**Kick-off memo: heavy load transfer cart**

Steel fabrication shops need to move finished frames from one bay to the next where no crane covers both. We want a heavy load transfer cart on rails for them, with the rails, the track ends and the supports on which a load waits. We plan 12 sets a year.

**Loads**
- Up to 20 t, rigid, balanced about the middle, with a flat underside 2.3 to 3.0 m wide.
- Each load rests on two bearing lines, 4.3 to 5.0 m apart depending on the job.
- The bay crane may set a load down up to 150 mm off the track's centreline. It must then be brought into line without the crane.
- A waiting load lies at most 500 mm above the floor. The receiving bay builds its own supports to our height.

**Cart**
- Passes under a waiting load with at least 15 mm clear, and carries it at least 50 mm clear of the supports.
- Raises a load in 30 s or less.
- Travels at 18 m/min or more, over at least 3.5 m between pick-up and set-down.
- Works four hours on its own supply. Trucks cross the track, so no cable may lie on the floor. Sockets are 230 V, 16 A.
- At most 4.5 m long and 3.3 m wide over everything.
- One operator runs it and must be free to walk round the load.

**Site**
- Level indoor floor with grinding dust.
- The slab has slots for crane rail DIN 536 A45, heads flush with the floor, 2540 mm between rail centres. More slots can be cut beside the track.
- The whole set weighs no more than 8 t, for one delivery.

**Safety and upkeep**
- At full speed and load the cart stops by itself before the end of the track.
- If power fails with a load raised, people can lower it and move the cart away without reaching under the load.
- Buyers do their own repairs with a lathe, a drill and a welding set.

## Design

**1. The loads in numbers**

20 t is 196 kN, or 98 kN on each side. I take the cart itself at 5 t, so 25 t on four wheels is 61 kN a wheel. At 20 m/min (0.34 m/s) the loaded cart holds ½ × 25,000 × 0.34² = 1.4 kJ. Rolling resistance, assumed at 1.5 % of the weight, is 3.7 kN.

**2. Getting under a load that is already waiting**

The cart drives under the load, lifts it and drives off. Raising the whole deck would move a 3.9 × 3 m platform and everything fixed to it. Two narrow beams, 2620 mm apart, leave the rest of the deck fixed and free for hatches.

Three heights follow, all from the rail heads:
- highest lift plate, lowered: 405 mm
- waiting load: 425 mm
- lift plate raised by 100 mm: 505 mm

**3. Supports that follow the load**

Fixed trestles would suit one spacing, and dragging 20 t into line on steel at a friction of 0.2 takes 39 kN. Two trolleys on cross rails need about 3 kN at 1.5 %, which a truck can give by pushing a trolley from outside.

- With the end stops at rest, the trolleys' middles can stand 3.92 to 5.62 m apart about the track's centreline.
- Each trolley has four 140 mm wheels and a 20 mm top plate. Its rubber mat is thickest over the middle 200 mm, so the load bears between the axles.
- A lever drops pawls into six-notch discs on the inner wheels, which locks a trolley every 73 mm (π × 140 / 6).
- The load and both trolleys, 21.4 t, bring about 960 J at 0.3 m/s. Two shock absorbers of 780 J and 50 mm stroke take it, even if only one trolley meets its stops.

**4. A frame under a 390 mm deck**

A solid 40 mm bed of this area weighs 3.7 t before it holds a single wheel. I use welded boxes instead: S355 webs of 10 mm between an 8 mm deck and an 8 mm floor.

The cylinders stand 700 mm from the middle and the axles 1340 mm, so each side bends under 49 kN × 0.64 m = 31 kN m. The long web alone would see about 210 MPa at its hose window. Skirt, deck and floor share that load.

**5. Lifting 98 kN a side without tilting**

Four screw jacks would need a line of shafts and bevel gearboxes to turn together. Cylinders need hoses and a flow divider instead, which are easier to place, so each beam stands on two hydraulic cylinders of 80 mm bore.

- Pressure: 98,100 N / (2 × 5027 mm²) = 98 bar, plus the beam's weight. The lift is rated at 120 bar, with relief at 140.
- Speed: 6 l/min through a four-way gear divider gives 5 mm/s, so 20 s for the stroke.
- Beam: a 240 × 20 top on two 150 × 20 webs. With 98 kN at mid-span, 98 × 1.4 / 4 = 34 kN m gives about 130 MPa.
- Side guidance: two 70 mm chromed C45 posts a beam. A load near the lift plate's edge, 100 mm off centre, puts 98 × 0.1 / 2 = 4.9 kN m on each post, or 147 MPa. Friction in the bushes, taken as 0.1, then adds some 30 kN a side: about 130 bar, over the rating. Longer bushes must be worked out.
- The bronze bushes are tight across the beam and 3 mm oval along it, but for a 20 mm round land in the front one, so the beam can bend and its cylinders can run slightly out of step without jamming the posts.

**6. Travel**

One motor with a cross shaft would run through the space of the flow divider. I put a gearmotor on each rear axle instead.

- Force: 9.5 N m × 63 × 0.9 = 540 N m a wheel. On a 135 mm radius that is 4 kN each, 8 kN together, against 3.7 kN needed.
- Grip: 8 kN on two wheels carrying 122 kN needs a friction of only 0.07.
- Speed: 1500 / 63 = 23.8 rpm on 270 mm wheels is 20.2 m/min.
- Axle: 42CrMo4, 95 mm at the wheel. 30.7 kN × 0.11 m = 3.4 kN m gives 40 MPa, or 100 with the press fit's notch, against some 350 for the steel in fatigue.
- Bearings: two spherical roller bearings 22216 a wheel, about 31 kN each. They align themselves, which forgives welded-in seats. Their housings unbolt for repair.

**7. Supply and control**

A trailing cable is ruled out, and a conductor slot in the floor would fill with grinding dust. Eight sealed 12 V, 200 Ah blocks give 48 V × 400 Ah = 19.2 kWh. Four hours at 3 kW take 12 kWh. The blocks are 219 mm high and fit below the hatch ledges. The charger runs from the 230 V socket. A radio handset lets the operator walk round the load.

**8. Stopping before the buffers**

Sensors slow the cart 800 mm before the buffers. Separate limit switches ride over the left rail and lose it 150 mm before them. The brakes give 2 × 16 × 63 / 0.135 = 14.9 kN, so 1.4 kJ is gone in 95 mm. With 45 mm run during the switching time, that makes 140 mm. Four polyurethane buffers at each end take a full-speed impact.

The slowing sensors reach 15 mm. Flush with the cart's belly, 30 mm up, they would need flags that stand 15 to 20 mm above the floor, where people trip. So they sit in bosses, 11 mm up, and their flags lie flush. The bosses clear the floor by 10 mm, so the strip under them must be kept swept.

**9. When the power fails**

A hand pump in the rear plate feeds the rod sides. They hold 4 × 25.6 cm² × 10 cm = 1025 cm³, which is 41 double strokes of 25 cm³. The brakes' release screws are reached through slots in the same plate.

Hands cannot overcome the loaded cart's 3.7 kN of rolling resistance, so each end has a towing eye of 20 mm plate, welded to the end plate and the floor's edge. Even closed brakes and rolling resistance together hold only 14.9 + 3.7 = 18.6 kN, which shears the 2 × 15 × 20 mm of steel before the eye's hole at 31 MPa.

**Making**

- Frame, beams and trolleys: mostly laser-cut plate, drilled and tapped, then welded and painted. Twelve sets a year justify no press tools.
- Hatch ledges, cylinder seats and beam tops: tapped after welding, so the threads keep their places.
- Cart wheels: 48 a year, sand cast in 42CrMo4, turned and bored, hardened, then ground in the bore. The casting leaves hollows between hub and rim.
- Axles, housings, covers and bushes: turned.
- Seat plates: milled loose, then the two of each axle are welded in on one mandrel.
- Bought: gearmotors, cylinders, power pack, hand pump, divider, batteries, controls, bearings, seals, shock absorbers, buffers and rails.

**Assembly and service**

1. Lay rails, sensor flags, chocks and buffer stops, and mark the walkway round them.
2. Weld and paint the frame.
3. Fit the wheel units from below and screw their housings to the seat plates.
4. Slide the gearmotors onto the rear axles and fix the torque arms.
5. Fit the cylinders, shim the guides plumb, lower in the beams and screw on the lift plates.
6. Fit the plastic guides, power pack, hand pump, divider and controls. Run hoses and power cables through the middle girder, with signal wires in their own way.
7. Fit the batteries last, then close the hatches.
8. Set the cart and the finished trolleys on their rails.

Hatches open the front, middle and rear bays. The outboard wheel bearings and the lift guides are greased through holes in the skirts.

**Check against the brief**

- 20 t: met by calculation for axles and drive, but for the lifts only with the load centred on their plates. The welded structures are to be proof-loaded.
- Bearing lines 4.3 to 5.0 m: met, 3.92 to 5.62 m.
- 150 mm off centre: met for reach, 190 mm at the closest spacing. The locks hold the load within 37 mm of the line, and the push is to be tested.
- Load width 2.3 to 3.0 m: met. The lift plates end 2.06 m apart and the trolleys are 3.72 m long.
- Waiting height 500 mm: met, 425 mm.
- 15 mm clear below: 20 mm as designed. Mat squash and load sag are to be tested. The handset must be off the deck.
- 50 mm clear when carried: met, 80 mm.
- Raise in 30 s: met, 20 s.
- 18 m/min: missed over the full 3.5 m. The cart reaches 20.2 m/min, but slows to 3 m/min in the last 800 mm before the buffers at both ends, which leaves 4.35 − 1.6 = 2.75 m. Some 0.3 m of that goes on gathering speed, so the track must grow by about 1.05 m, or the buyer be asked whether 2.45 m will do.
- 3.5 m travel: met, 3.93 m from the pick-up position to the front limit.
- Four hours: not shown. At this rate aged blocks give about 0.8 × 0.8 × 19.2 = 12.3 kWh for the 12 needed, so the real duty and the maker's curves must be worked through, then tested.
- No cable on the floor, one free operator: met in use. For charging, the buyer must provide a socket beside the parked cart or a lead from above, which is still to be agreed.
- 4.5 × 3.3 m: met, 4.02 × 3.00 m over receiver and pump lever.
- 8 t: met by estimate, 7 t.
- Stop before the end: not shown. 140 of 150 mm leaves too little for an assumed switching time, so the left rail must end sooner at both ends; to be tested. Braking needs a friction of 0.12, so oily rails lengthen it and the buffers must take the rest.
- Power failure: lowering is met by calculation where supports stand under the load. Between them the loaded cart must first be hauled to supports, against 3.7 kN plus the drag of the gearboxes. Hands cannot give that, and whoever pushes the empty cart away would have to follow it under the load, so moving away is not met. Both ends have a towing eye, but before release the set needs a hand winch anchored at the buffer stops, sized by the measured drag and tested with the cart loaded and empty. Its anchorage has to be worked out too: with the cart between the trolleys, the hole of the rear eye is only 0.39 m from the stop posts, so the winch must sit behind them. The model has neither winch nor anchorage yet.
- Own repairs: met for bearings and seals. The oval bushes and drive axles need a milling machine and the wheels a foundry, so they must come as spares.
- Grinding dust: not met. Bearings are sealed, but the rear plate's air slots and the open wheel wells let dust onto the bare studs of controllers, contactor and busbars. Filters on the slots and covers on all these studs must be added.

Weak spots still open:
- A narrow foot in the middle of a trolley top brings it to an estimated 200 MPa, still to be tested.
- A load on a trolley's very edge tips it about two degrees onto its rail shoes. The mat is 6 mm thinner there, so only about 11 mm stays clear below. The trolleys need marks for the bearing lines.
- The drawbars swing out below the load, where a truck cannot reach them, so they serve empty trolleys.
- The chocks stand 50 mm above the floor, and people can trip over them. They cannot be covered, as the trolleys must reach the shock absorbers' rods. So they get black stripes over their yellow paint, and a marked walkway runs round the whole track, outside the outer chocks and the buffer stops. Whoever leaves the walkway can still trip, and the operator must leave it to reach the trolleys' levers, the cart's panel and the hand pump. The model shows neither stripes nor walkway yet, and the buyer has still to judge the remaining risk.

design.py (build123d, millimetres) builds the pieces and their assembly, and ends with product, the parts list, where each made piece names the folder of its shop programs. Its other words: bodies: what moves as one, the first standing still; joins: how the copies of a body hold; joints: a tree, each at 0 in the pose drawn; after: joints that move first; stops: copies that meet at the end of a range; couples: gears, screws, belts and cables; followers: pushed along until they touch; cables: drawn only; order: each copy with the way it comes from, and how far; show: about six seconds of the product at work; stands: false if it is held, hung or bolted down; mounted: what a wall, door or bench holds; carries: the load of its use; yearly: how many are made in a year; spec: the ratings, loads, sizes and flows of such a product; drives: what moves each axis; tools: tool points with their payload; unit: two parts of one bought reducer or screw. Part 1 of 5:

FILE: design.py
"""Battery rail transfer cart, 20 t, with two hydraulic lifting beams, its track and two load trolleys."""

import math

from build123d import *


# x runs across the track and y along it, from the middle between the axles. Heights count from the rail heads.

# ---------------------------------------------------------------- track
RAIL_H, RAIL_HEAD, RAIL_FOOT = 55, 45, 125  # crane rail DIN 536 A45 on the slab, flush with the finished floor
RAIL_X = 1270
TRAVEL = (-2950, 1400)  # from buffer to buffer
CROSS_RAIL_X, CROSS_ENDS = 1670, (3100, 5400)  # inner ends, and the outer ends left and right
CHOCK_L, CHOCK_W, CHOCK_H = 100, 60, 50  # at both ends of every cross rail
# A loaded trolley brings 480 J at 0.3 m/s: two shock absorbers stop it with 12 kN, a third of what would lift its rear wheels.
SHOCK_M, SHOCK_L, SHOCK_STROKE, SHOCK_BUTTON = 45, 120, 50, (35, 25)  # thread and length of the body; diameter and length of the button
SHOCK_Z, SHOCK_HOLE, SHOCK_NUT = 20, 46, (55, 10)
STOP_BUFFER, STOP_BUFFER_PITCH = (100, 150, 12, 18), 130  # four at each end take 1.4 kJ, the loaded cart at full speed, in half their length
STOP_BASE, STOP_H, STOP_BUFFER_Z = 240, 175, 90
FLAG, FLAG_LEAD = (60, RAIL_H, 900), 800  # target bar of a travel sensor, grouted flush into the floor and wide enough for the wheels' play, and where it starts before the buffer
LIMIT_Y, LIMIT_LEAD = (-1700, 1900), 150  # the limit switches ride over the left rail and run off its ends so far before the buffers; the loaded cart stops in 140

# ---------------------------------------------------------------- frame
SKIN, PLATE, HEAVY = 8, 10, 20  # deck and floor, webs, seats
HALF_W, FRONT, REAR = 1500, -1850, 2050
DECK, BELLY = 390, 30
FLOOR, WEB_TOP = BELLY + SKIN, DECK - SKIN
GRID = WEB_TOP - PLATE
FRONT_FACE, REAR_FACE = FRONT + 10, REAR - 10  # the deck overhangs the end plates
FRONT_IN, REAR_IN = FRONT_FACE + PLATE, REAR_FACE - PLATE
SKIRT_X = 1475  # inner face
LIP = 5  # of skirts and bottom plates beyond the end plates
WHEEL_BOX = 90  # from a wheel's middle to the webs on each side
GIRDER_X = RAIL_X - WHEEL_BOX - PLATE  # inner face of the long webs
FLOOR_X, FLOOR_SEAM = 1160, 915
CROSS_IN, CROSS_OUT = 780, 1050  # faces of the two box girders across the cart
SPINE_X = 120  # faces of the box girder down the middle
RIB_H = 80  # under the hatch seams
TAB_Z, TAB_PLAY = (75, 150), 0.5  # the wheel webs are tabbed through the end plates
STRIP_TABS, STRIP_TAB_W = [465 * k for k in range(-2, 3)], 30  # the cross webs are tabbed through the cross strips
VENT, VENT_Y, VENT_DROP = (120, 25), (150, 385, 620), 25  # 340 cm2 under the deck let the batteries' gas out through the lift openings
HAND_HOLE, HAND_HOLE_Z = 120, 130  # to the limit switches
SPINE_RIBS, SPINE_RIB_Z, SPINE_THREAD = ((-730, 1), (-160, -1), (160, 1), (730, -1)), 220, (16, 20)  # y, and the side of its guide
DUCT_Z, DUCT_W = (50, 200), 200  # cable and hose way through the webs
LEAD_X, LEAD_Z = 192, 275  # way of the battery leads
LEAD_LANES = (LEAD_X - 27, LEAD_X, LEAD_X + 27)  # switched plus, the strings' plus, their minus
FEED_LANES, FEED_Z, SIGNAL_PITCH = (15, 45, 75), (62, 74), 15  # plus on the left, minus on the right
GUIDE, GUIDE_Z, GUIDE_PITCH = (500, 260), 175, (300, 110)  # plastic plates that carry cables and hoses through the girders
HOSE_GUIDE, HOSE_GUIDE_Z, HOSE_GUIDE_PITCH = (260, 92), 154, 230
SPINE_GUIDE, SPINE_GUIDE_Z, SPINE_GUIDE_PITCH = (210, 215), 150, 160
LEAD_GUIDE, LEAD_GUIDE_Z = (130, 100), 265
FEED_WAY, SIGNAL_WAY, LEAD_WAY, HOSE_WAY = 20, 18, 26, 30  # lugs, M12 plugs and hose ends pass
GUIDE_WASHER = (6.4, 18, 1.6)  # DIN 9021
WHEEL_WELL = (860, 1450, 155, 200)  # in the bottom: from x, to x, before and behind the axle
SOCKET_Y, SOCKET_HOLE, SOCKET_M = (1125, 1550, 1715), 50, 30  # lifting and lashing points M30
SOCKET_BAR = (80, 40)
CORNER_X, CORNER_Y, CORNER_LEDGE = (1350, 1465), (1130, 1550), 60
TOW_EYE, TOW_HOLE = (100, 60), (34, 22)  # width and reach; the hole's distance from the end plate, and its diameter

# ---------------------------------------------------------------- hatches
GAP, LEDGE = 3, 40
HATCH_X, CENTRE_STRIP, CENTRE_PITCH = 1150, 140, 90
STRIP_Y = (770, 1060)
BORDER = 35
FRONT_SEAMS = (-HATCH_X, -830, -290, 290, 830, HATCH_X)
MIDDLE_SEAMS = (CENTRE_STRIP, (CENTRE_STRIP + HATCH_X) / 2, HATCH_X)
REAR_SEAMS = (-HATCH_X, -350, 350, HATCH_X)
SCREW_EDGE, SCREW_CORNER = 20, 90  # from the seam, and from a hatch's corner
SUNK_HOLE, SINK_D = 9, 18  # for ISO 10642 M8
FINE_PITCH = 1.5  # of floor sensors, side rollers and shock absorbers

# ---------------------------------------------------------------- wheel units, along the axle from the wheel's middle
AXLE_Y = 1340
WHEEL_D, WHEEL_FLANGE_D = 270, 294  # the largest casting that the lathe swings
TREAD, FLANGE_TAPER, TREAD_ROOT = RAIL_HEAD + 15, 2, 3  # the play takes up the errors of gauge and frame
WHEEL_W, HUB_D, HUB_W = 100, 140, 110
WEB_T, RIM_D, WEB_FILLET, WEB_DRAFT = 30, 220, 8, 8  # the cast hollow between hub and rim
AXLE_Z = WHEEL_D / 2
WHEEL_SEAT, WHEEL_PRESS, COLLAR_D, COLLAR_W = 95, 0.09, 105, 10  # the seat's ends are the bearings' shoulders, which need a face to 91
BEARING, JOURNAL_PRESS = (80, 140, 33), 0.02  # spherical roller bearing 22216 on a seat m6
FIXED_AT, FLOATING_AT = 93, 96  # inner faces of the outboard and the inboard bearing
NUT_D, NUT_W, NUT_PITCH = 105, 15, 2  # lock nut KM16, M80 x 2
RELIEF_W, RELIEF_D = 4, 77
SEAL, DRIVE_SEAL = (WHEEL_SEAT, 120, 12), (60, 80, 8)  # DIN 3760
SEAT_PLATE_W, SEAT_PLATE_TOP = 340, 310
SEAT_FACE = WHEEL_BOX + PLATE + HEAVY
HOUSING_D, HOUSING_PLAY, HOUSING_FROM, HOUSING_FLANGE, HOUSING_SHOULDER = 164, 0.3, 76, 222, 126  # the seats are welded in on a mandrel; the bearings align themselves
COVER_AT = SEAT_FACE + 20
COVER_T, COVER_SPIGOT, COVER_ROOM = 18, 6, (112, 9)
END_PLAY = 0.2
RING_W = COVER_AT - COVER_SPIGOT - FIXED_AT - BEARING[2] - END_PLAY
BOLT_CIRCLE, BOLT_HOLE = 190, 13.5  # for M12
SEAT_BOLTS, COVER_BOLTS = (0, 60, 120, 180), (240, 300)  # degrees
NIPPLE_R = 48
ACCESS_D = 30  # through the skirt, for the key

# ---------------------------------------------------------------- travel drive
RATIO, MOTOR_RPM, MOTOR_NM, GEAR_EFFICIENCY = 63, 1500, 9.5, 0.9
GEAR_AT, GEAR_W, GEAR_R, GEAR_NECK = 270, 160, 95, 170  # the case's middle lies GEAR_AT inboard of the wheel
GEAR_X = RAIL_X - GEAR_AT
HOLLOW = (50, 70, 170)  # hollow shaft: bore H7, outside, length
KEY = (14, 9, 100)  # DIN 6885 A
KEY_DEPTH = 5.5
AXLE_END = GEAR_AT + HOLLOW[2] / 2 - 5
MOTOR_D, MOTOR_END, BRAKE_END, ENCODER_END = 150, 400, 448, 485
RELEASE_PITCH, RELEASE_WAY = 96, (140, 40)  # of a brake's two release screws; their slot in the rear plate, for a long key
ARM_L, ARM_CIRCLE, ARM_HOLE, ARM_SCREW_HOLE = 210, 130, 90, 11
ARM_BUSH = (16, 40, 30)
END_WASHER = (17.5, 66, 8)
END_THREAD = (30, 38)  # M16 in a shaft's end: thread, core hole

# ---------------------------------------------------------------- lifts
LIFT_X, SLOT_W, SLOT_Y = 1310, 260, 1040
STROKE = 100
BEAM_W, BEAM_Y = 240, 1030
BEAM_TOP, BEAM_BOTTOM = DECK - HEAVY, 220
BEAM_INSIDE = 190
BEAM_RIBS = (-BEAM_Y + 10, -560, 0, 560, BEAM_Y - 10)
PAD_W, LONG_PAD_Y, SHORT_PAD_Y, SHORT_PAD_T = 220, 780, (830, BEAM_Y), 15
CYLINDER_Y, POST_Y, REST_Y = 700, 920, 250
BORE, ROD_D, BARREL_D, BARREL_H = 80, 56, 100, 230
LIFT_BAR, RELIEF_BAR = 120, 140
SEAT_Y, SEAT_TOP = (600, SLOT_Y), FLOOR + HEAVY
FOOT_W, FOOT_T, FOOT_PITCH = 160, 15, 120  # flanges of cylinders and guides
CUP_D, CUP_BORE, CUP_FLOOR, CUP_H = 100, 72, 12, 37  # the rods find their places before their screws are tightened
ROD_TOP = BEAM_TOP - CUP_FLOOR
POST_D, POST_L, POST_PLAY = 70, 290, 0.3  # the pressed bush closes 0.08
POST_CUP_D, POST_SOCKET, POST_PRESS = 120, 78, 0.05  # the socket takes 4.9 kN m, the rated load on the edge of a lift plate
POST_M, POST_THREAD, POST_SCREW_SEAT = 20, (35, 43), (32, 2)  # thread and core hole; counterbore of its cup
SLEEVE_D, SLEEVE_BORE, SLEEVE_H = 110, 85, 192
BUSH_L, BUSH_COLLAR, BUSH_PRESS = 90, (100, 8), 0.1
# The bushes hold a beam upright, but are oval along it: it may bend, and its cylinders may run 10 out of step. Only the front bush has a round land.
BUSH_OVAL, BUSH_LAND, GREASE_HOLE = (POST_D + 0.1, POST_D + 3), 20, 5
GUIDE_SHIM, GUIDE_NIPPLE_Z = (50, 1, 13), SLEEVE_H - BUSH_L / 2  # side, thickness as drawn, slot: shims set each guide plumb
GUIDE_BASE = SEAT_TOP + GUIDE_SHIM[1]
HOSE_Z, HOSE_Y = (130, 170), 30  # lifting and lowering lines
TARGET_Y, TARGET_Z = (70, 110, 200), (68, 98)  # stem and foot of the finger under a beam
LIFT_SENSORS = ((-70, BEAM_BOTTOM + 6), (170, TARGET_Z[1] + STROKE - 8))  # y, z: one sees the lowered web, the other the raised finger
SENSOR_L, SENSOR_GAP, SENSOR_HOLE = 65, 4, 18.5  # half the range, set by the two nuts

# ---------------------------------------------------------------- front
PANEL_X, PANEL_Z, PANEL = 562, 205, (525, 280, 4)
PANEL_PITCH, PANEL_RIM = (162, 120), 35
PANEL_FACE = FRONT_FACE - PANEL[2]
BUTTON_HOLE, BUTTON_Z = 22.3, 277  # IEC 60947-5-1
KEY_X, STOP_X, GREEN_X, YELLOW_X = -707, -562, -482, -412
RECEIVER_AT, RECEIVER, RECEIVER_PITCH = (-437, 200), (220, 100, 60), 160
GLAND_AT = (-619, 200)
INLET_AT, INLET, INLET_BODY, INLET_PITCH = (KEY_X, 135), (94, 44), (56, 30), 76
METER_X, METER_Z, METER, METER_BODY = 1000, 298, (72, 36), (66, 30)
TAG, TAG_PITCH = (120, 46, 2), (104, 30)
BEACON_Z, BEACON, BEACON_PITCH = 320, (76, 38, 14), 56
BEACON_THREAD, BEACON_NECK = 11.5, 14
HANDSET_AT, HANDSET_TURN, HANDSET = (-322, -1695), -42, (175, 64, 52)

# ---------------------------------------------------------------- battery, hydraulics and controls
BLOCK = (240, 522, 219)  # 12 V 200 Ah
POLE_X, POLE_Y, POLE_H, POLE_THREAD = 70, 220, 15, 14
STRING_FUSE_L, STRING_FUSE_T = 50, 3
POLE_D, POLE_CAP, POLE_CAP_WALL = 20, (48, 28, 32), 3
TRAY_T, TRAY_R, TRAY_H = 3, 3, 45
BATTERY_TRAY, DRIP_TRAY = (BLOCK[0] + 12, BLOCK[1] + 12), (280, 570)  # over the flanges: a block has 3 all round
TRAY_EAR, TRAY_RELIEF = 40, 4
CLAMP_PITCH, CLAMP_BAR, CLAMP_HOLE, CLAMP_STUD = 270, (310, 40), 9, 250
BLOCK_TOP = FLOOR + TRAY_T + BLOCK[2]
UNIT_FOOT = 4
PACK_AT, PACK_PITCH, PACK_AXIS = (0, 1680), (170, 80), 100
TANK_PORT = (100, 120)  # from the pack's middle
HAND_PUMP_X, HAND_PUMP, HAND_PUMP_PITCH, HAND_PUMP_FLANGE = 200, (110, 80, 110), (140, 80), 8  # in the rear plate
HAND_PUMP_PORTS, PORT_L = (-35, 0, 35), 15  # from the tank, from the pack's valve, to the rod sides
PUMP_LEVER, PUMP_LEVER_OUT, PUMP_SHAFT_D, PUMP_THROW, PUMP_STOP_D = (20, 500), 55, 20, 45, 14
DIVIDER_AT, DIVIDER_PITCH, HOSE_X = (0, 1290), (200, 110), (25, 75)
CONTROLLER_X, CONTROLLER_Y, CONTROLLER_PITCH = 600, 1600, (160, 110)
CONTROLLER_STUDS = (-56, -28, 0, 28, 56)
CHARGER_AT, CHARGER, CHARGER_PITCH = (560, -1430), (220, 290, 110), (180, 320)
FUSE_AT, CONTACTOR_AT = (-480, 1850), (-110, -1550)
ISOLATOR_AT, ISOLATOR_HOLE = (-220, 230), 60  # x and z in the rear plate
BRANCH_FUSES, BRANCH_PITCH, BRANCH_STUD = ((-170, -1755), (110, -1550)), 70, (15, 32)  # of controls and charger; x and top of their studs
BUSBARS = ((-110, -1400), (110, -1400))  # plus, minus
POWER_PITCH, STUD_X, STUD_D, STUD_TOP = 150, 45, 10, 70
BUSBAR_STUDS = (-45, -15, 15, 45)
HORN_AT, HORN_PITCH = (-980, -1660), 100
EARTH_AT, LUG_T = (-920, -1750), 1  # on a spot that is ground bare
TRAVEL_SENSORS, FLOOR_SENSOR_M = ((1000, -1680), (-700, 1900)), 30  # 11 over their flags
LIMIT_BOSS, LIMIT_Z = 60, BELLY - HEAVY + 1  # limit switches and travel sensors lie sunk in their bosses
CABINET_AT, CABINET, CABINET_WALL = (-560, -1480), (420, 400, 120), 3
CABINET_PITCH, LID_PITCH, LID_T = (40, 200), (396, 376), 4
GLAND_X, GLAND_Z, GLAND_L = [28 * (k - 5.5) for k in range(12)], 60, 20
LIMIT_GLAND_Y = (-14, 14)  # in the cabinet's left wall
SIGNAL_Z = FLOOR + GLAND_Z
CHASSIS = (370, 350, 5)
CHASSIS_TOP = FLOOR + CABINET_WALL + CHASSIS[2]
TERMINAL_Y, TERMINAL_PITCH = 150, 346
BOARD_AT, BOARD, BOARD_PITCH, BOARD_HOLE, SPACER_H = (-105, 60), (150, 100, 1.6), (70, 90), 3.2, 10
CONVERTER_AT, CONVERTER_PITCH = (-105, -60), 140
PLC_AT, PLC_PITCH = (105, 60), 130
SAFETY_AT, SAFETY_PITCH = (105, -98), 110
LIMIT_RELAY_AT, LIMIT_RELAY_W = (105, -50), 24
METER_FUSE_AT, METER_FUSE_PITCH = (8, -50), 46

# ---------------------------------------------------------------- trolleys; s counts outward from a trolley's middle
LEVER_REST, LOCK_THROW = 4, 12  # a locked lever's lean, and how far it is lifted to release
TROLLEYS = ((-1, -1995, 0), (1, 2510, LOCK_THROW))  # outward, x, lift of the lever: the left one is locked, the right one released
TROLLEY_Y, TROLLEY_HALF_L, TROLLEY_W = 1130, 1860, 480
TROLLEY_IN = TROLLEY_W / 2 - PLATE
TROLLEY_H, MAT_T, MAT_INSET = 425, 12, 8
MAT_CROWN, MAT_EDGE_T = 200, 6  # the mat falls away to its edges, so a load that laps it by 100 bears between the axles
TROLLEY_TOP_T = HEAVY  # the top spans from side to side under the load's feet
TROLLEY_TOP = TROLLEY_H - MAT_T - TROLLEY_TOP_T
TROLLEY_BELLY, LEG_Z, LEG_L = 125, 62, 70
FEET_Y, FEET_L, NOTCH = 920, 440, (60, 40)
END_FACE = TROLLEY_HALF_L - 12
BAND_H, SILL_H = 18, 30
SHELF_Z, SHELF_L, SHELF_TABS = 217, 200, (70, 140)
CHEEK_GAP, CHEEK_WINDOW, CHEEK_WINDOW_Z = 120, (280, 80), 225
ROLLER_S, ROLLER_D, ROLLER_FLANGE_D, ROLLER_W = 145, 140, 160, 88
ROLLER_BEARING, ROLLER_SHOULDER, ROLLER_PRESS = (50, 80, 40), 72, 0.03  # sealed roller bearing NNF 5010 in a seat N7
ROLLER_CLIP, PIN_CLIP = (83.5, 2.5), (47, 2)  # DIN 472 and DIN 471: groove, thickness
CLIP_GROOVE_PLAY, CHEEK_PLAY = 0.15, 1.5  # the welded cheeks stand within 1
PIN_HEAD, PIN_PLAY, PIN_END, SPACER_D = (64, 8), 0.03, 7, 60
PIN_BORE = ROLLER_BEARING[0] + 0.3  # the cheeks are welded in on dummy pins
SHOE = (30, 170, 27)  # bars across the rails: they carry the side rollers, meet the chocks, and catch a trolley that is loaded on its very edge before its flanges leave the rails
SHOE_S, SHOE_GAP = (TROLLEY_W - SHOE[0]) / 2, BELLY - SHOE[2]
SHOE_SOLE, SHOE_STEP, SHOE_RAMP = 104, 12, 3  # only the sole, over the rail and its grooves, comes nearer to the floor than 15
SHOE_RELIEF = (8, 30)  # width and slope of the bevel that clears a wheel's flanges by 3
SHOE_HEEL, SHOE_SCREW_S = (30, 15), 220  # the cheek's heel behind a shoe takes the chock's force
SHOE_HOLE, SHOE_SINK, SHOE_THREAD = 9, (15, 8.5), (16, 20)  # hole, counterbore, thread and core hole for M8
SIDE_ROLLER, SIDE_STUD, SIDE_PLAY = (30, 14), (12, 25, 12), 1  # cam follower KR 30 beside the near rail; its stud's diameter, length and thread
SIDE_SEAT, SIDE_WASHER = 12, (13, 24, 2.5)  # depth of the seat H7 for the stud's plain shank; ISO 7089
PIVOT_S, PIVOT_Z, SHAFT_D = -55, 330, 30
LEVER_OUT, LEVER_W, LEVER_ARMS, LEVER_KNEE = 65, 48, (170, 205), 102
HANDLE_D, HANDLE_L = 16, 110
LEVER_HOLE, END_HOLE_AT = 10, (16, 207)
SHAFT_BUSH = (34, 26, 42, 2)  # outside, length, flange
SHAFT_L = 2920
LOCK_THREAD = (13, 16)  # M8 in the wheel: thread, core hole
LOCK_R, LOCK_NOTCH, LOCK_NOTCHES, LOCK_CIRCLE = 65, (26, 14), 6, 96
PAWL_HUB, PAWL_JOURNAL, PAWL_SCREW_Y = (50, CHEEK_GAP - 2 * SHAFT_BUSH[3]), (36, 12), 20  # diameter and length of each
PAWL_PLAY = 0.08  # of the journal in the pawl's bore H7, which keeps the tooth clear of the wheel's flange
PAWL_CLAMP_HOLE, PAWL_CLAMPS = 11, [(70, 20), (-10, 70)]  # two M10 hold the pawl while it is bored
PAWL_TOOTH, PAWL_BACK, PAWL_TAIL = 22, 42, (35, 15, 150)  # the tail's height over and under the pivot, and its length
LIFTER_FACE, LIFTER_PIN_R, LIFTER_DROP = 54, 100, 58  # the lifter's far face from the rail's middle, its pin along the tail, and its edge under the shaft
PLUNGER, DETENT_R, DETENT_SINK, DETENT_GAP = (16, 33, 10, 3.5), 150, 8, 1  # thread, length, ball, stroke: it holds 11 N m against 5.3 of weight
BUFFER, BUFFER_Y, BUFFER_Z = (80, 80, 12, 38), 1020, 245  # on a spacer, a buffer leads the stowed drawbar by 28
BAR, BAR_WALL, BAR_Y, BAR_Z, BAR_OFF = 60, 4, (-950, -100), 300, 42
BAR_PINS, BAR_HOLES, LUG_W = (-890, -120), (12.5, 16.2), 80  # drop pin, pivot
REST_H, REST_RAMP = 30, (22, 12)  # the ramp lifts a drawbar that sags 7
PIVOT_BOLT, PIVOT_PLAY, DROP_PIN_L = (120, 38), 1, 100  # length and thread of the bolt
PIVOT_WASHER = (17, 30, 3)  # ISO 7089
TONGUE_L, EYE_D = 90, 22
TAG_AT = (300, 303)

# A pawl hangs on the tangent from its pivot to the notches of the lock disc on the inner wheel.
LOCK_PITCH_R = LOCK_R - LOCK_NOTCH[1] / 2
LOCK_SPAN = math.hypot(ROLLER_S + PIVOT_S, PIVOT_Z - ROLLER_D / 2)
PAWL_L = math.sqrt(LOCK_SPAN**2 - LOCK_PITCH_R**2)
PAWL_ANGLE = math.degrees(math.asin(LOCK_PITCH_R / LOCK_SPAN) - math.atan2(PIVOT_Z - ROLLER_D / 2, -ROLLER_S - PIVOT_S))
HEAD_ROOM = TROLLEY_TOP - PIVOT_Z
PAWL_LIFT = math.degrees(math.asin(HEAD_ROOM / math.hypot(*PAWL_TAIL[::2])) - math.atan2(*PAWL_TAIL[::2])) - 90 - PAWL_ANGLE  # its tail then touches the top
BALL_OUT = DETENT_GAP + DETENT_SINK / 2 - PLUNGER[2] * (math.sqrt(2) - 1) / 2  # of the plunger, when it lies in a detent
BAR_OVER = math.degrees(math.asin((BAR_OFF - BAR / 2) / (BAR_PINS[1] - BAR_Y[0])))  # the drawbar then touches the side

BOTH = (-1, 1)
CUT = Mode.SUBTRACT
X, Y, Z = Vector(1, 0, 0), Vector(0, 1, 0), Vector(0, 0, 1)


# ---------------------------------------------------------------- hole patterns
def pair(pitch, centre=(0, 0)):
    return [(centre[0] + s * pitch / 2, centre[1]) for s in BOTH]


def four(pitch, centre=(0, 0)):
    return [(centre[0] + s * pitch[0] / 2, centre[1] + e * pitch[1] / 2) for e in BOTH for s in BOTH]


def polar(radius, angles, centre=(0, 0)):
    return [(centre[0] + radius * math.cos(math.radians(a)), centre[1] + radius * math.sin(math.radians(a))) for a in angles]


def cells(xs, ys):
    """Middle and size of each field between the seams."""
    return [(((x0 + x1) / 2, (y0 + y1) / 2), (x1 - x0, y1 - y0)) for y0, y1 in zip(ys, ys[1:]) for x0, x1 in zip(xs, xs[1:])]


def hatch_holes(centre, size):
    """Three screws along each side of a hatch and two at each end."""
    w, l = size
    return [*four((w - 2 * SCREW_EDGE, l - 2 * SCREW_CORNER), centre), *pair(w - 2 * SCREW_EDGE, centre), *four((w - 2 * SCREW_CORNER, l - 2 * SCREW_EDGE), centre)]


def panel_holes(x=0, z=0):
    return [(x + (i - 1.5) * PANEL_PITCH[0], z + k * PANEL_PITCH[1]) for k in (-1, 0, 1) for i in range(4) if k or i in (0, 3)]


def on_panel(x, z):
    return x + PANEL_X, z - PANEL_Z


FRONT_CELLS = cells(FRONT_SEAMS, (FRONT + BORDER, -STRIP_Y[1]))
MIDDLE_CELLS = cells(MIDDLE_SEAMS, (-STRIP_Y[0], 0, STRIP_Y[0]))
REAR_CELLS = cells(REAR_SEAMS, (STRIP_Y[1], REAR - BORDER))
BLOCKS = [(s * x, y) for s in BOTH for (x, y), _ in MIDDLE_CELLS]
CORNER_MIDDLE = (sum(CORNER_X) / 2, sum(CORNER_Y) / 2)
CORNER_SIZE = (CORNER_X[1] - CORNER_X[0], CORNER_Y[1] - CORNER_Y[0])
CORNER_PITCH = (CORNER_SIZE[0] - 2 * SCREW_EDGE - 20, CORNER_SIZE[1] - 2 * SCREW_EDGE)
CORNER_HOLES = four(CORNER_PITCH, (8, 0))  # clear of the wheel web
SEAT_HOLES = polar(BOLT_CIRCLE / 2, SEAT_BOLTS)
COVER_HOLES = polar(BOLT_CIRCLE / 2, COVER_BOLTS)
ARM_HOLES = polar(ARM_CIRCLE / 2, (45, 135, 225, 315))
LOCK_HOLES = polar(LOCK_CIRCLE / 2, (0, 120, 240))
FOOT_HOLES = four((FOOT_PITCH, FOOT_PITCH))
LONG_PAD_HOLES = [(s * 75, 360 * k) for k in range(-2, 3) for s in BOTH]
SHORT_PAD_HOLES = four((150, 120))
SHORT_PAD_MIDDLE = sum(SHORT_PAD_Y) / 2
BEAM_HOLES = [*LONG_PAD_HOLES, *[(x, e * SHORT_PAD_MIDDLE + y) for e in BOTH for x, y in SHORT_PAD_HOLES]]
HOSE_GUIDE_HOLES = pair(HOSE_GUIDE_PITCH, (0, HOSE_GUIDE_Z))
CABLE_GUIDE_HOLES = four(GUIDE_PITCH, (0, GUIDE_Z))
LEAD_GUIDE_HOLES = pair(2 * LEAD_X - GUIDE_PITCH[0], (0, GUIDE_Z + GUIDE_PITCH[1] / 2))
SPINE_GUIDE_HOLES = pair(SPINE_GUIDE_PITCH, (0, SPINE_RIB_Z + 20))
CENTRE_HOLES = [p for y, _ in SPINE_RIBS for p in pair(CENTRE_PITCH, (0, y))]
SHOE_HOLES = [(SHOE_SCREW_S - SHOE_S, e * (CHEEK_GAP + HEAVY) / 2) for e in BOTH]
SIDE_HOLES = [(0, e * (RAIL_HEAD / 2 + SIDE_PLAY + SIDE_ROLLER[0] / 2)) for e in BOTH]
DETENTS = polar(DETENT_R, (0, -LOCK_THROW))
LIFTER_PIN = Vector(PAWL_TAIL[1] + HANDLE_D / 2, LIFTER_PIN_R).rotate(Axis.Z, PAWL_ANGLE)
FRONT_UNIT_HOLES = [*[p for c in BRANCH_FUSES for p in pair(BRANCH_PITCH, c)], *[p for c in (CONTACTOR_AT, *BUSBARS) for p in pair(POWER_PITCH, c)], *four(CHARGER_PITCH, CHARGER_AT), *pair(HORN_PITCH, HORN_AT)]
REAR_UNIT_HOLES = [*[p for s in BOTH for p in four(CONTROLLER_PITCH, (s * CONTROLLER_X, CONTROLLER_Y))], *four(DIVIDER_PITCH, DIVIDER_AT), *pair(POWER_PITCH, FUSE_AT)]
DEVICE_HOLES = [*pair(CONVERTER_PITCH, CONVERTER_AT), *pair(PLC_PITCH, PLC_AT), *pair(SAFETY_PITCH, SAFETY_AT), *pair(SAFETY_PITCH, LIMIT_RELAY_AT), *pair(METER_FUSE_PITCH, METER_FUSE_AT), *four((TERMINAL_PITCH, 2 * TERMINAL_Y))]
BOARD_HOLES = [(k * BOARD_PITCH[0], e * BOARD_PITCH[1] / 2) for e in BOTH for k in (-1, 0, 1)]
SPACER_HOLES = [(BOARD_AT[0] + x, BOARD_AT[1] + y) for x, y in BOARD_HOLES]
LEVER_ELBOW = (0, -LEVER_ARMS[0])
LEVER_TIP = polar(LEVER_ARMS[1], [90 - LEVER_KNEE], LEVER_ELBOW)[0]
MAT_HALF = [(TROLLEY_W / 2 - MAT_INSET, 0), (TROLLEY_W / 2 - MAT_INSET, MAT_EDGE_T), (MAT_CROWN / 2, MAT_T)]
MAT_SECTION = [*MAT_HALF, *[(-x, z) for x, z in MAT_HALF[::-1]]]


# ---------------------------------------------------------------- features that many pieces share
def rect(x0, x1, y0, y1, radius=0, mode=Mode.ADD):
    with Locations(((x0 + x1) / 2, (y0 + y1) / 2)):
        if radius:
            RectangleRounded(abs(x1 - x0), abs(y1 - y0), radius, mode=mode)
        else:
            Rectangle(abs(x1 - x0), abs(y1 - y0), mode=mode)


def rounds(d, points, mode=CUT):
    with Locations(*points):
        Circle(d / 2, mode=mode)


def block(x0, x1, y0, y1, z0, z1, mode=Mode.ADD):
    with Locations(((x0 + x1) / 2, (y0 + y1) / 2, (z0 + z1) / 2)):
        Box(abs(x1 - x0), abs(y1 - y0), abs(z1 - z0), mode=mode)


def rod(d, start, way, length, mode=Mode.ADD):
    with Locations(Plane(start, z_dir=way)):
        Cylinder(d / 2, length, align=(Align.CENTER, Align.CENTER, Align.MIN), mode=mode)


def holes(d, points, top, depth=None):
    with Locations(*[(x, y, top) for x, y in points]):
        Hole(d / 2, depth)


def sunk_holes(points, top):
    with Locations(*[(x, y, top) for x, y in points]):
        CounterSinkHole(SUNK_HOLE / 2, SINK_D / 2, counter_sink_angle=90)


def half_section(*corners):
    """The section of a turned piece from its corners (diameter, z) or (diameter, z, chamfer)."""
    spots, points = [Vector(c[0] / 2, c[1]) for c in corners], []
    for k, (corner, spot) in enumerate(zip(corners, spots)):
        beside = (spots[k - 1], spots[(k + 1) % len(spots)])
        points += [spot + (other - spot).normalized() * corner[2] for other in beside] if len(corner) > 2 else [spot]
    with BuildSketch(Plane.XZ) as section:
        Polygon(*points, align=None)
    return section.sketch


def ring(bore, outside, width, edge=0):
    broken = (edge,) if edge else ()
    with BuildPart() as piece:
        revolve(half_section((bore, 0, *broken), (outside, 0, *broken), (outside, width, *broken), (bore, width, *broken)))
    return piece.part


def flat(x0, x1, y0, y1, thickness):
    with BuildPart() as piece:
        with BuildSketch():
            rect(x0, x1, y0, y1)
        extrude(amount=thickness)
    return piece.part


def arch(d, x, z):
    """A round seat that is open downward."""
    rounds(d, [(x, z)])
    rect(x - d / 2, x + d / 2, 0, z, mode=CUT)


def tab(x0, x1):
    rect(x0, x1, *TAB_Z)


def tab_slots():
    for s in BOTH:
        for side in BOTH:
            x = s * RAIL_X + side * (WHEEL_BOX + PLATE / 2)
            rect(x - PLATE / 2 - TAB_PLAY, x + PLATE / 2 + TAB_PLAY, TAB_Z[0] - TAB_PLAY, TAB_Z[1] + TAB_PLAY, mode=CUT)


def vents(top):
    with Locations(*[(e * y, top - VENT_DROP) for e in BOTH for y in VENT_Y]):
        SlotOverall(*VENT, mode=CUT)


# ================================================================ frame: flat plates lie on z = 0; in an upright one y is the height
def make_deck_strip():
    with BuildPart() as piece:
        with BuildSketch():
            rect(HATCH_X + GAP / 2, HALF_W, FRONT, REAR)
            rect(LIFT_X - SLOT_W / 2, LIFT_X + SLOT_W / 2, -SLOT_Y, SLOT_Y, 5, CUT)
            for e in BOTH:
                rect(CORNER_X[0] - GAP / 2, CORNER_X[1] + GAP / 2, e * (CORNER_Y[0] - GAP / 2), e * (CORNER_Y[1] + GAP / 2), 5, CUT)
            rounds(SOCKET_HOLE, [(RAIL_X, e * y) for e in BOTH for y in SOCKET_Y])
        extrude(amount=SKIN)
    return piece.part


def make_cross_strip():
    with BuildPart() as piece:
        with BuildSketch():
            rect(-HATCH_X - GAP / 2, HATCH_X + GAP / 2, STRIP_Y[0] + GAP / 2, STRIP_Y[1] - GAP / 2)
            with Locations(*[(x, y) for x in STRIP_TABS for y in (CROSS_IN + PLATE / 2, CROSS_OUT - PLATE / 2)]):
                Rectangle(STRIP_TAB_W + 2 * TAB_PLAY, PLATE + 2 * TAB_PLAY, mode=CUT)
        extrude(amount=SKIN)
    return piece.part


def make_deck_border():
    return flat(-HATCH_X - GAP / 2, HATCH_X + GAP / 2, -BORDER + GAP / 2, 0, SKIN)


def make_bottom_strip():
    with BuildPart() as piece:
        with BuildSketch():
            rect(FLOOR_X, SKIRT_X + PLATE + LIP, FRONT_FACE - LIP, REAR_FACE + LIP)
            for e in BOTH:
                rect(WHEEL_WELL[0], WHEEL_WELL[1], e * AXLE_Y - WHEEL_WELL[2], e * AXLE_Y + WHEEL_WELL[2], 20, CUT)
            rounds(FLOOR_SENSOR_M + 2, [(RAIL_X, y) for y in LIMIT_Y])  # on the right they drain the wheel boxes
        extrude(amount=SKIN)
    return piece.part


def make_switch_boss():  # holds and guards a limit switch or a travel sensor
    return ring(FLOOR_SENSOR_M, LIMIT_BOSS, HEAVY)


def end_floor(e, edge, sensor, tapped):
    with BuildPart() as piece:
        with BuildSketch():
            rect(-FLOOR_X, FLOOR_X, e * FLOOR_SEAM, edge)
            for s in BOTH:
                rect(s * WHEEL_WELL[0], s * WHEEL_WELL[1], e * (AXLE_Y - WHEEL_WELL[2]), e * (AXLE_Y + WHEEL_WELL[3]), 20, CUT)
            rounds(FLOOR_SENSOR_M + 2, [sensor])
        extrude(amount=SKIN)
        for d, points in tapped.items():
            holes(d, points, SKIN)
    return piece.part


def make_front_floor():
    return end_floor(-1, FRONT_FACE - LIP, TRAVEL_SENSORS[0], {6: [*FRONT_UNIT_HOLES, *four(CABINET_PITCH, CABINET_AT), EARTH_AT]})


def make_rear_floor():
    return end_floor(1, REAR_FACE + LIP, TRAVEL_SENSORS[1], {6: REAR_UNIT_HOLES, 8: four(PACK_PITCH, PACK_AT)})


def make_middle_floor():
    with BuildPart() as piece:
        with BuildSketch():
            rect(-FLOOR_X, FLOOR_X, -FLOOR_SEAM, FLOOR_SEAM)
            with Locations(*BLOCKS):
                RectangleRounded(150, 400, 40, mode=CUT)
            with Locations(*[(s * MIDDLE_SEAMS[1], y) for s in BOTH for y in (-STRIP_Y[0] / 2, STRIP_Y[0] / 2)]):
                RectangleRounded(120, 560, 40, mode=CUT)  # air for the batteries
        extrude(amount=SKIN)
        holes(8, [p for centre in BLOCKS for p in pair(CLAMP_PITCH, centre)], SKIN)
    return piece.part


def make_long_web():
    with BuildPart() as piece:
        with BuildSketch():
            rect(FRONT_IN, REAR_IN, FLOOR, WEB_TOP)
            tab(FRONT_FACE + 1, REAR_FACE - 1)
            for e in BOTH:
                arch(HOUSING_D + 8, e * AXLE_Y, AXLE_Z)
            rect(-60, 60, HOSE_Z[0] - 25, HOSE_Z[1] + 25, 25, CUT)
            rounds(SENSOR_HOLE, LIFT_SENSORS)
            vents(WEB_TOP)
            with Locations(*[(y, HAND_HOLE_Z) for y in LIMIT_Y]):
                RectangleRounded(HAND_HOLE, HAND_HOLE, 30, mode=CUT)
        extrude(amount=PLATE)
        holes(6, HOSE_GUIDE_HOLES, PLATE)
    return piece.part


def wheel_web(end):
    with BuildPart() as piece:
        with BuildSketch():
            rect(CROSS_OUT, end, FLOOR, WEB_TOP)
            tab(end, end + PLATE - 1)
            arch(HOUSING_D + 8, AXLE_Y, AXLE_Z)
        extrude(amount=PLATE)
    return piece.part


def make_front_wheel_web():
    return wheel_web(-FRONT_IN)


def make_rear_wheel_web():
    return wheel_web(REAR_IN)


def make_seat_plate():  # takes a bearing housing
    with BuildPart() as piece:
        with BuildSketch():
            rect(-SEAT_PLATE_W / 2, SEAT_PLATE_W / 2, FLOOR + 12, SEAT_PLATE_TOP)
            arch(HOUSING_D, 0, AXLE_Z)
        extrude(amount=HEAVY)
        holes(12, [(x, AXLE_Z + z) for x, z in SEAT_HOLES], HEAVY)
    return piece.part


def make_skirt():
    with BuildPart() as piece:
        with BuildSketch():
            rect(FRONT_FACE - LIP, REAR_FACE + LIP, FLOOR, WEB_TOP)
            rounds(ACCESS_D, [(e * AXLE_Y + y, AXLE_Z + z) for e in BOTH for y, z in [*SEAT_HOLES, (0, NIPPLE_R)]])
            rounds(ACCESS_D, pair(2 * POST_Y, (0, GUIDE_BASE + FOOT_T + GUIDE_NIPPLE_Z)))  # the guides are greased with the beam raised
        extrude(amount=PLATE)
    return piece.part


def make_front_plate():
    with BuildPart() as piece:
        with BuildSketch():
            rect(-SKIRT_X, SKIRT_X, FLOOR, WEB_TOP)
            tab_slots()
            with Locations(*pair(2 * PANEL_X, (0, PANEL_Z))):
                RectangleRounded(PANEL[0] - 2 * PANEL_RIM, PANEL[1] - 2 * PANEL_RIM, 10, mode=CUT)
            with Locations((-METER_X, METER_Z)):
                Rectangle(METER_BODY[0] + 0.6, METER_BODY[1] + 0.6, mode=CUT)
            rounds(12, [(0, BEACON_Z)])
        extrude(amount=PLATE)
        holes(6, [p for s in BOTH for p in panel_holes(s * PANEL_X, PANEL_Z)], PLATE)
        holes(4, four(TAG_PITCH, (METER_X, METER_Z)), PLATE)
        holes(4.5, pair(BEACON_PITCH, (0, BEACON_Z)), PLATE)
    return piece.part


def make_rear_plate():
    with BuildPart() as piece:
        with BuildSketch():
            rect(-SKIRT_X, SKIRT_X, FLOOR, WEB_TOP)
            tab_slots()
            rounds(12, [(0, BEACON_Z)])
            with Locations(*pair(2 * CONTROLLER_X, (0, PANEL_Z))):
                with GridLocations(30, 0, 8, 1):
                    SlotOverall(140, 10, rotation=90, mode=CUT)  # air for motors and controllers
            rounds(ISOLATOR_HOLE, [(-ISOLATOR_AT[0], ISOLATOR_AT[1])])
            with Locations(*pair(2 * GEAR_X, (0, AXLE_Z))):
                SlotOverall(*RELEASE_WAY, mode=CUT)
            with Locations((-HAND_PUMP_X, HOSE_Z[0])):
                RectangleRounded(HAND_PUMP[0] + 2 * GAP, HAND_PUMP[1] + 2 * GAP, 5, mode=CUT)
        extrude(amount=PLATE)
        holes(8, four(HAND_PUMP_PITCH, (-HAND_PUMP_X, HOSE_Z[0])), PLATE)
        holes(6, pair(POWER_PITCH, (-ISOLATOR_AT[0], ISOLATOR_AT[1])), PLATE)
        holes(4.5, pair(BEACON_PITCH, (0, BEACON_Z)), PLATE)
    return piece.part


def make_cross_web():
    with BuildPart() as piece:
        with BuildSketch():
            rect(-GIRDER_X, GIRDER_X, FLOOR, WEB_TOP)
            rect(-DUCT_W / 2, DUCT_W / 2, *DUCT_Z, 20, CUT)
            with Locations(*pair(2 * LEAD_X, (0, LEAD_Z))):
                SlotOverall(100, 44, mode=CUT)
            rounds(160, [(s * x, (FLOOR + WEB_TOP) / 2) for s in BOTH for x in (440, 740)])
            for x in STRIP_TABS:
                rect(x - STRIP_TAB_W / 2, x + STRIP_TAB_W / 2, WEB_TOP, DECK - 1)
        extrude(amount=PLATE)
        holes(6, CABLE_GUIDE_HOLES + pair(2 * (LEAD_X + LEAD_GUIDE_HOLES[1][0]), (0, LEAD_GUIDE_HOLES[1][1])), PLATE)
    return piece.part


def make_spine_web():
    with BuildPart() as piece:
        with BuildSketch():
            rect(-CROSS_IN, CROSS_IN, FLOOR, WEB_TOP)
            rect(-DUCT_W / 2, DUCT_W / 2, *DUCT_Z, 20, CUT)
            rounds(180, [(e * y, (FLOOR + WEB_TOP) / 2) for e in BOTH for y in (300, 580)])
        extrude(amount=PLATE)
        holes(6, HOSE_GUIDE_HOLES, PLATE)
    return piece.part


def make_spine_rib():  # carries a guide and the centre strip's screws
    with BuildPart() as piece:
        with BuildSketch():
            rect(PLATE - SPINE_X, SPINE_X - PLATE, SPINE_RIB_Z, WEB_TOP)
        extrude(amount=HEAVY)
        holes(6, SPINE_GUIDE_HOLES, HEAVY)
        for x, y in pair(CENTRE_PITCH, (0, WEB_TOP)):
            rod(8, (x, y, HEAVY / 2), -Y, SPINE_THREAD[0], CUT)
            rod(6.8, (x, y, HEAVY / 2), -Y, SPINE_THREAD[1], CUT)
    return piece.part


def make_trough_end():
    return flat(GIRDER_X + PLATE, SKIRT_X, FLOOR, WEB_TOP, PLATE)


def make_trough_rib():  # the lowered beam rests on its top edge
    with BuildPart() as piece:
        with BuildSketch():
            rect(GIRDER_X + PLATE, SKIRT_X, FLOOR, BEAM_BOTTOM)
            rect(LIFT_X - 30, LIFT_X + 30, HOSE_Z[0] - 25, HOSE_Z[1] + 25, 25, CUT)
        extrude(amount=HEAVY)
    return piece.part


def make_cylinder_seat():
    with BuildPart() as piece:
        with BuildSketch():
            rect(GIRDER_X + PLATE, SKIRT_X, *SEAT_Y)
        extrude(amount=HEAVY)
        holes(12, [(LIFT_X + x, centre + y) for centre in (CYLINDER_Y, POST_Y) for x, y in FOOT_HOLES], HEAVY)
    return piece.part


def make_lifting_socket():
    with BuildPart() as piece:
        block(-WHEEL_BOX, WHEEL_BOX, -SOCKET_BAR[0] / 2, SOCKET_BAR[0] / 2, -SOCKET_BAR[1], 0)
        holes(SOCKET_M, [(0, 0)], 0)
    return piece.part


def make_towing_eye():  # lies on the floor's edge, and y points away from the cart
    w, reach = TOW_EYE
    with BuildPart() as piece:
        with BuildSketch():
            Polygon((-w / 2, 0), (w / 2, 0), (w / 2, reach - w / 4), (w / 4, reach), (-w / 4, reach), (-w / 2, reach - w / 4), align=None)
            rounds(TOW_HOLE[1], [(0, TOW_HOLE[0])])
        extrude(amount=HEAVY)
    return piece.part


def make_corner_ledge():
    with BuildPart() as piece:
        with BuildSketch():
            rect(RAIL_X + WHEEL_BOX + PLATE, SKIRT_X, -CORNER_LEDGE / 2, CORNER_LEDGE / 2)
        extrude(amount=PLATE)
        holes(8, [(CORNER_MIDDLE[0] + x, 0) for x, _ in CORNER_HOLES[:2]], PLATE)
    return piece.part


def make_torque_lug():
    with BuildPart() as piece:
        with BuildSketch():
            Circle(40)
            rect(CROSS_OUT - AXLE_Y + ARM_L, 0, -40, 40)
        extrude(amount=HEAVY)
        holes(16, [(0, 0)], HEAVY)
    return piece.part


def make_front_rib():
    return flat(FRONT_IN, -CROSS_OUT, GRID - RIB_H, GRID, PLATE)


def make_middle_rib():
    with BuildPart() as piece:
        with BuildSketch():
            rect(-CROSS_IN, CROSS_IN, GRID - RIB_H, GRID)
            vents(GRID)
        extrude(amount=PLATE)
    return piece.part


def make_short_rib():
    return flat(0, (GIRDER_X - SPINE_X - PLATE) / 2, GRID - RIB_H, GRID, PLATE)


def make_rear_rib():
    return flat(CROSS_OUT, REAR_IN, GRID - RIB_H, GRID, PLATE)


def grid(x0, x1, y0, y1, fields):
    """The ledges of one bay's hatches, cut from one plate."""
    with BuildPart() as piece:
        with BuildSketch():
            rect(x0, x1, y0, y1)
            for centre, (w, l) in fields:
                with Locations(centre):
                    RectangleRounded(w - 2 * LEDGE, l - 2 * LEDGE, 20, mode=CUT)
        extrude(amount=PLATE)
        holes(8, [p for field in fields for p in hatch_holes(*field)], PLATE)
    return piece.part


def make_front_grid():
    return grid(-GIRDER_X, GIRDER_X, FRONT_IN, -CROSS_OUT, FRONT_CELLS)


def make_middle_grid():
    return grid(SPINE_X, GIRDER_X, -CROSS_IN, CROSS_IN, MIDDLE_CELLS)


def make_rear_grid():
    return grid(-GIRDER_X, GIRDER_X, CROSS_OUT, REAR_IN, REAR_CELLS)


# ================================================================ hatches and panels
def hatch(size, screws=None):  # flush, and lifted with a hand magnet
    with BuildPart() as piece:
        with BuildSketch():
            RectangleRounded(size[0] - GAP, size[1] - GAP, 3)
        extrude(amount=SKIN)
        sunk_holes(screws or hatch_holes((0, 0), size), SKIN)
    return piece.part


def make_narrow_hatch():
    return hatch(FRONT_CELLS[0][1])


def make_front_hatch():
    return hatch(FRONT_CELLS[1][1])


def make_power_hatch():
    return hatch(FRONT_CELLS[2][1])


def make_battery_hatch():
    return hatch(MIDDLE_CELLS[0][1])


def make_drive_hatch():
    return hatch(REAR_CELLS[0][1])


def make_pump_hatch():
    return hatch(REAR_CELLS[1][1])


def make_corner_cover():
    return hatch(CORNER_SIZE, CORNER_HOLES)


def make_centre_strip():  # opens the girder that carries cables and hoses
    return hatch((2 * CENTRE_STRIP, 2 * STRIP_Y[0]), CENTRE_HOLES)


def make_blank_panel():
    with BuildPart() as piece:
        with BuildSketch():
            RectangleRounded(*PANEL[:2], 5)
            rounds(6.6, panel_holes())
        extrude(amount=PANEL[2])
    return piece.part


def make_control_panel():
    with BuildPart() as piece:
        with BuildSketch():
            RectangleRounded(*PANEL[:2], 5)
            rounds(6.6, panel_holes())
            rounds(BUTTON_HOLE, [on_panel(x, BUTTON_Z) for x in (KEY_X, STOP_X, GREEN_X, YELLOW_X)])
            rounds(4.5, pair(RECEIVER_PITCH, on_panel(*RECEIVER_AT)))
            with Locations(on_panel(*INLET_AT)):
                SlotOverall(INLET_BODY[0] + 1, INLET_BODY[1] + 1, mode=CUT)
        extrude(amount=PANEL[2])
        holes(16, [on_panel(*GLAND_AT)], PANEL[2])
        holes(4, pair(INLET_PITCH, on_panel(*INLET_AT)), PANEL[2])
    return piece.part


def make_name_plate():
    with BuildPart() as piece:
        with BuildSketch():
            RectangleRounded(*TAG[:2], 3)
            rounds(4.5, four(TAG_PITCH))
        extrude(amount=TAG[2])
    return piece.part


# ================================================================ wheel units: z runs outboard from the wheel's middle
def tread_groove(tread_d, flange_d):
    """What is turned out between a wheel's flanges."""
    with BuildSketch(Plane.XZ) as groove:
        Polygon((tread_d / 2, -TREAD / 2), (flange_d / 2, -TREAD / 2 - FLANGE_TAPER), (flange_d / 2, TREAD / 2 + FLANGE_TAPER), (tread_d / 2, TREAD / 2), align=None)
        fillet(groove.vertices().group_by(Axis.X)[0], TREAD_ROOT)
    return groove.sketch

def wheel_hollows(stock=0):
    """What the sand leaves between hub and rim on both sides; stock carries it on through a casting's allowance."""
    floor, top, lean = WEB_T / 2, HUB_W / 2 + stock, math.tan(math.radians(WEB_DRAFT))
    hub, rim = HUB_D / 2 + (HUB_W - WEB_T) / 2 * lean, RIM_D / 2
    with BuildSketch(Plane.XZ) as hollows:
        Polygon((hub, floor), (rim, floor), (rim + (top - floor) * lean, top), (hub - (top - floor) * lean, top), align=None)
        fillet(hollows.vertices().group_by(Axis.Y)[0], WEB_FILLET)
        mirror(about=Plane.XZ)
    return hollows.sketch


def make_wheel():
    hub, rim, step = HUB_W / 2, WHEEL_W / 2, (HUB_D + RIM_D) / 2
    with BuildPart() as piece:
        revolve(half_section((WHEEL_SEAT, -hub, 2), (step, -hub), (step, -rim), (WHEEL_FLANGE_D, -rim, 3), (WHEEL_FLANGE_D, rim, 3), (step, rim), (step, hub), (WHEEL_SEAT, hub, 2)))
        revolve(wheel_hollows(), mode=CUT)
        revolve(tread_groove(WHEEL_D, WHEEL_FLANGE_D), mode=CUT)
    return piece.part


def journal(way, shoulder):
    """Corners of a bearing seat with its lock nut thread, from the shoulder outward."""
    d, face = BEARING[0], shoulder + BEARING[2]
    return [(WHEEL_SEAT, way * shoulder, 1.5), (d + JOURNAL_PRESS, way * shoulder), (d + JOURNAL_PRESS, way * (face - 3)), (RELIEF_D, way * (face - 3)), (RELIEF_D, way * (face - 3 + RELIEF_W)), (d, way * (face - 3 + RELIEF_W)), (d, way * (face + NUT_W + 2), 1.5)]


def axle_corners(inboard_end):
    hub, seat = HUB_W / 2, WHEEL_SEAT + WHEEL_PRESS
    inboard, outboard = journal(-1, FLOATING_AT), journal(1, FIXED_AT)
    middle = [(WHEEL_SEAT, -hub - COLLAR_W), (COLLAR_D, -hub - COLLAR_W, 1), (COLLAR_D, -hub, 1), (seat, -hub), (seat, hub), (WHEEL_SEAT, hub + 3)]
    return [*inboard_end(inboard[-1][1]), *inboard[::-1], *middle, *outboard, (0, outboard[-1][1])]


def make_idle_axle():
    with BuildPart() as piece:
        revolve(half_section(*axle_corners(lambda end: [(0, end)])))
    return piece.part


def make_drive_axle():
    shoulder = -GEAR_AT + HOLLOW[2] / 2
    with BuildPart() as piece:
        revolve(half_section(*axle_corners(lambda end: [(0, -AXLE_END), (HOLLOW[0], -AXLE_END, 1.5), (HOLLOW[0], shoulder), (DRIVE_SEAL[0], shoulder, 1.5), (DRIVE_SEAL[0], end)])))
        with BuildSketch(Plane((0, HOLLOW[0] / 2 - KEY_DEPTH, -GEAR_AT), x_dir=Z, z_dir=Y)):
            SlotOverall(KEY[2], KEY[0])
        extrude(amount=KEY[1], mode=CUT)
        rod(16, (0, 0, -AXLE_END), Z, END_THREAD[0], CUT)
        rod(14, (0, 0, -AXLE_END), Z, END_THREAD[1], CUT)
    return piece.part


def make_bearing_housing():
    body = HOUSING_D - HOUSING_PLAY
    with BuildPart() as piece:
        revolve(half_section((SEAL[1], HOUSING_FROM, 1), (body, HOUSING_FROM, 2), (body, SEAT_FACE), (HOUSING_FLANGE, SEAT_FACE, 1), (HOUSING_FLANGE, COVER_AT, 1), (BEARING[1], COVER_AT, 1),
                             (BEARING[1], FIXED_AT), (HOUSING_SHOULDER, FIXED_AT), (HOUSING_SHOULDER, FIXED_AT - 2), (SEAL[0] + 8, FIXED_AT - 2), (SEAL[0] + 8, HOUSING_FROM + SEAL[2]), (SEAL[1], HOUSING_FROM + SEAL[2])))
        holes(BOLT_HOLE, SEAT_HOLES, COVER_AT)
        holes(12, COVER_HOLES, COVER_AT)
    return piece.part


def bearing_cover(centre):
    spigot, top, room = BEARING[1] - 0.06, COVER_AT + COVER_T, COVER_AT + COVER_ROOM[1]
    with BuildPart() as piece:
        revolve(half_section((COVER_ROOM[0], COVER_AT - COVER_SPIGOT, 1), (spigot, COVER_AT - COVER_SPIGOT, 1), (spigot, COVER_AT), (HOUSING_FLANGE, COVER_AT, 1), (HOUSING_FLANGE, top, 1), *centre(top, room), (COVER_ROOM[0], room)))
        holes(BOLT_HOLE, SEAT_HOLES + COVER_HOLES, top)
        holes(6, [(0, NIPPLE_R)], top)
    return piece.part


def make_blind_cover():
    return bearing_cover(lambda top, room: [(0, top), (0, room)])


def make_seal_cover():
    return bearing_cover(lambda top, room: [(DRIVE_SEAL[1], top, 1), (DRIVE_SEAL[1], top - DRIVE_SEAL[2]), (DRIVE_SEAL[0] + 6, top - DRIVE_SEAL[2]), (DRIVE_SEAL[0] + 6, room)])


def make_locating_ring():
    return ring(HOUSING_SHOULDER, BEARING[1] - 0.3, RING_W, 0.5)


def make_end_washer():
    return ring(*END_WASHER, 0.5)


def make_torque_arm():
    with BuildPart() as piece:
        with BuildSketch():
            with BuildLine():
                CenterArc((0, 0), 85, 0, 360)
                CenterArc((-ARM_L, 0), 38, 0, 360)
            make_hull()
            rounds(ARM_HOLE, [(0, 0)])
        extrude(amount=HEAVY)
        holes(ARM_BUSH[1], [(-ARM_L, 0)], HEAVY)
        holes(ARM_SCREW_HOLE, ARM_HOLES, HEAVY)
    return piece.part


# ================================================================ lifts
def make_beam_top():
    with BuildPart() as piece:
        with BuildSketch():
            RectangleRounded(BEAM_W, 2 * BEAM_Y, 5)
            rounds(30, [(0, e * CYLINDER_Y) for e in BOTH])
            rounds(36, [(0, e * POST_Y) for e in BOTH])
        extrude(amount=HEAVY)
        holes(8, BEAM_HOLES, HEAVY)
    return piece.part


def make_beam_web():
    return flat(-BEAM_Y + 5, BEAM_Y - 5, BEAM_BOTTOM, BEAM_TOP, HEAVY)


def make_beam_rib():
    return flat(-BEAM_INSIDE / 2, BEAM_INSIDE / 2, BEAM_BOTTOM, BEAM_TOP, PLATE)


def make_lift_target():
    with BuildPart() as piece:
        with BuildSketch():
            rect(*TARGET_Y[:2], TARGET_Z[0], BEAM_BOTTOM)
            rect(*TARGET_Y[::2], *TARGET_Z)
        extrude(amount=PLATE)
    return piece.part


def make_beam_cup():  # seats a rod's saddle
    with BuildPart() as piece:
        revolve(half_section((17.5, 0), (CUP_D, 0, 1), (CUP_D, -CUP_H, 1), (CUP_BORE, -CUP_H, 1.5), (CUP_BORE, -CUP_FLOOR), (17.5, -CUP_FLOOR)))
    return piece.part


def make_post_cup(stock=0):  # a beam's two sockets are bored H7 together after welding, so the posts stand parallel
    (wide, deep), mouth, bore, floor = POST_SCREW_SEAT, CUP_FLOOR + POST_SOCKET, POST_D - 2 * stock, CUP_FLOOR + stock
    with BuildPart() as piece:
        revolve(half_section((POST_M + 2, -deep), (wide, -deep), (wide, 0), (POST_CUP_D, 0, 1), (POST_CUP_D, -mouth, 1), (bore, -mouth, 1.5 + stock), (bore, -floor), (POST_M + 2, -floor)))
    return piece.part


def lift_plate(length, thickness, screws):
    with BuildPart() as piece:
        with BuildSketch():
            RectangleRounded(PAD_W, length, 5)
        extrude(amount=thickness)
        sunk_holes(screws, thickness)
    return piece.part


def make_long_lift_plate():
    return lift_plate(2 * LONG_PAD_Y, SKIN, LONG_PAD_HOLES)


def make_short_lift_plate():
    return lift_plate(SHORT_PAD_Y[1] - SHORT_PAD_Y[0], SHORT_PAD_T, SHORT_PAD_HOLES)


def make_guide_post():
    d, head = POST_D - POST_PLAY, POST_D + POST_PRESS
    with BuildPart() as piece:
        revolve(half_section((0, -POST_L), (d, -POST_L, 3), (d, -POST_SOCKET - 2), (head, -POST_SOCKET), (head, 0, 1.5), (0, 0)))
        holes(POST_M, [(0, 0)], 0, POST_THREAD[0])
        holes(17.5, [(0, 0)], 0, POST_THREAD[1])
    return piece.part
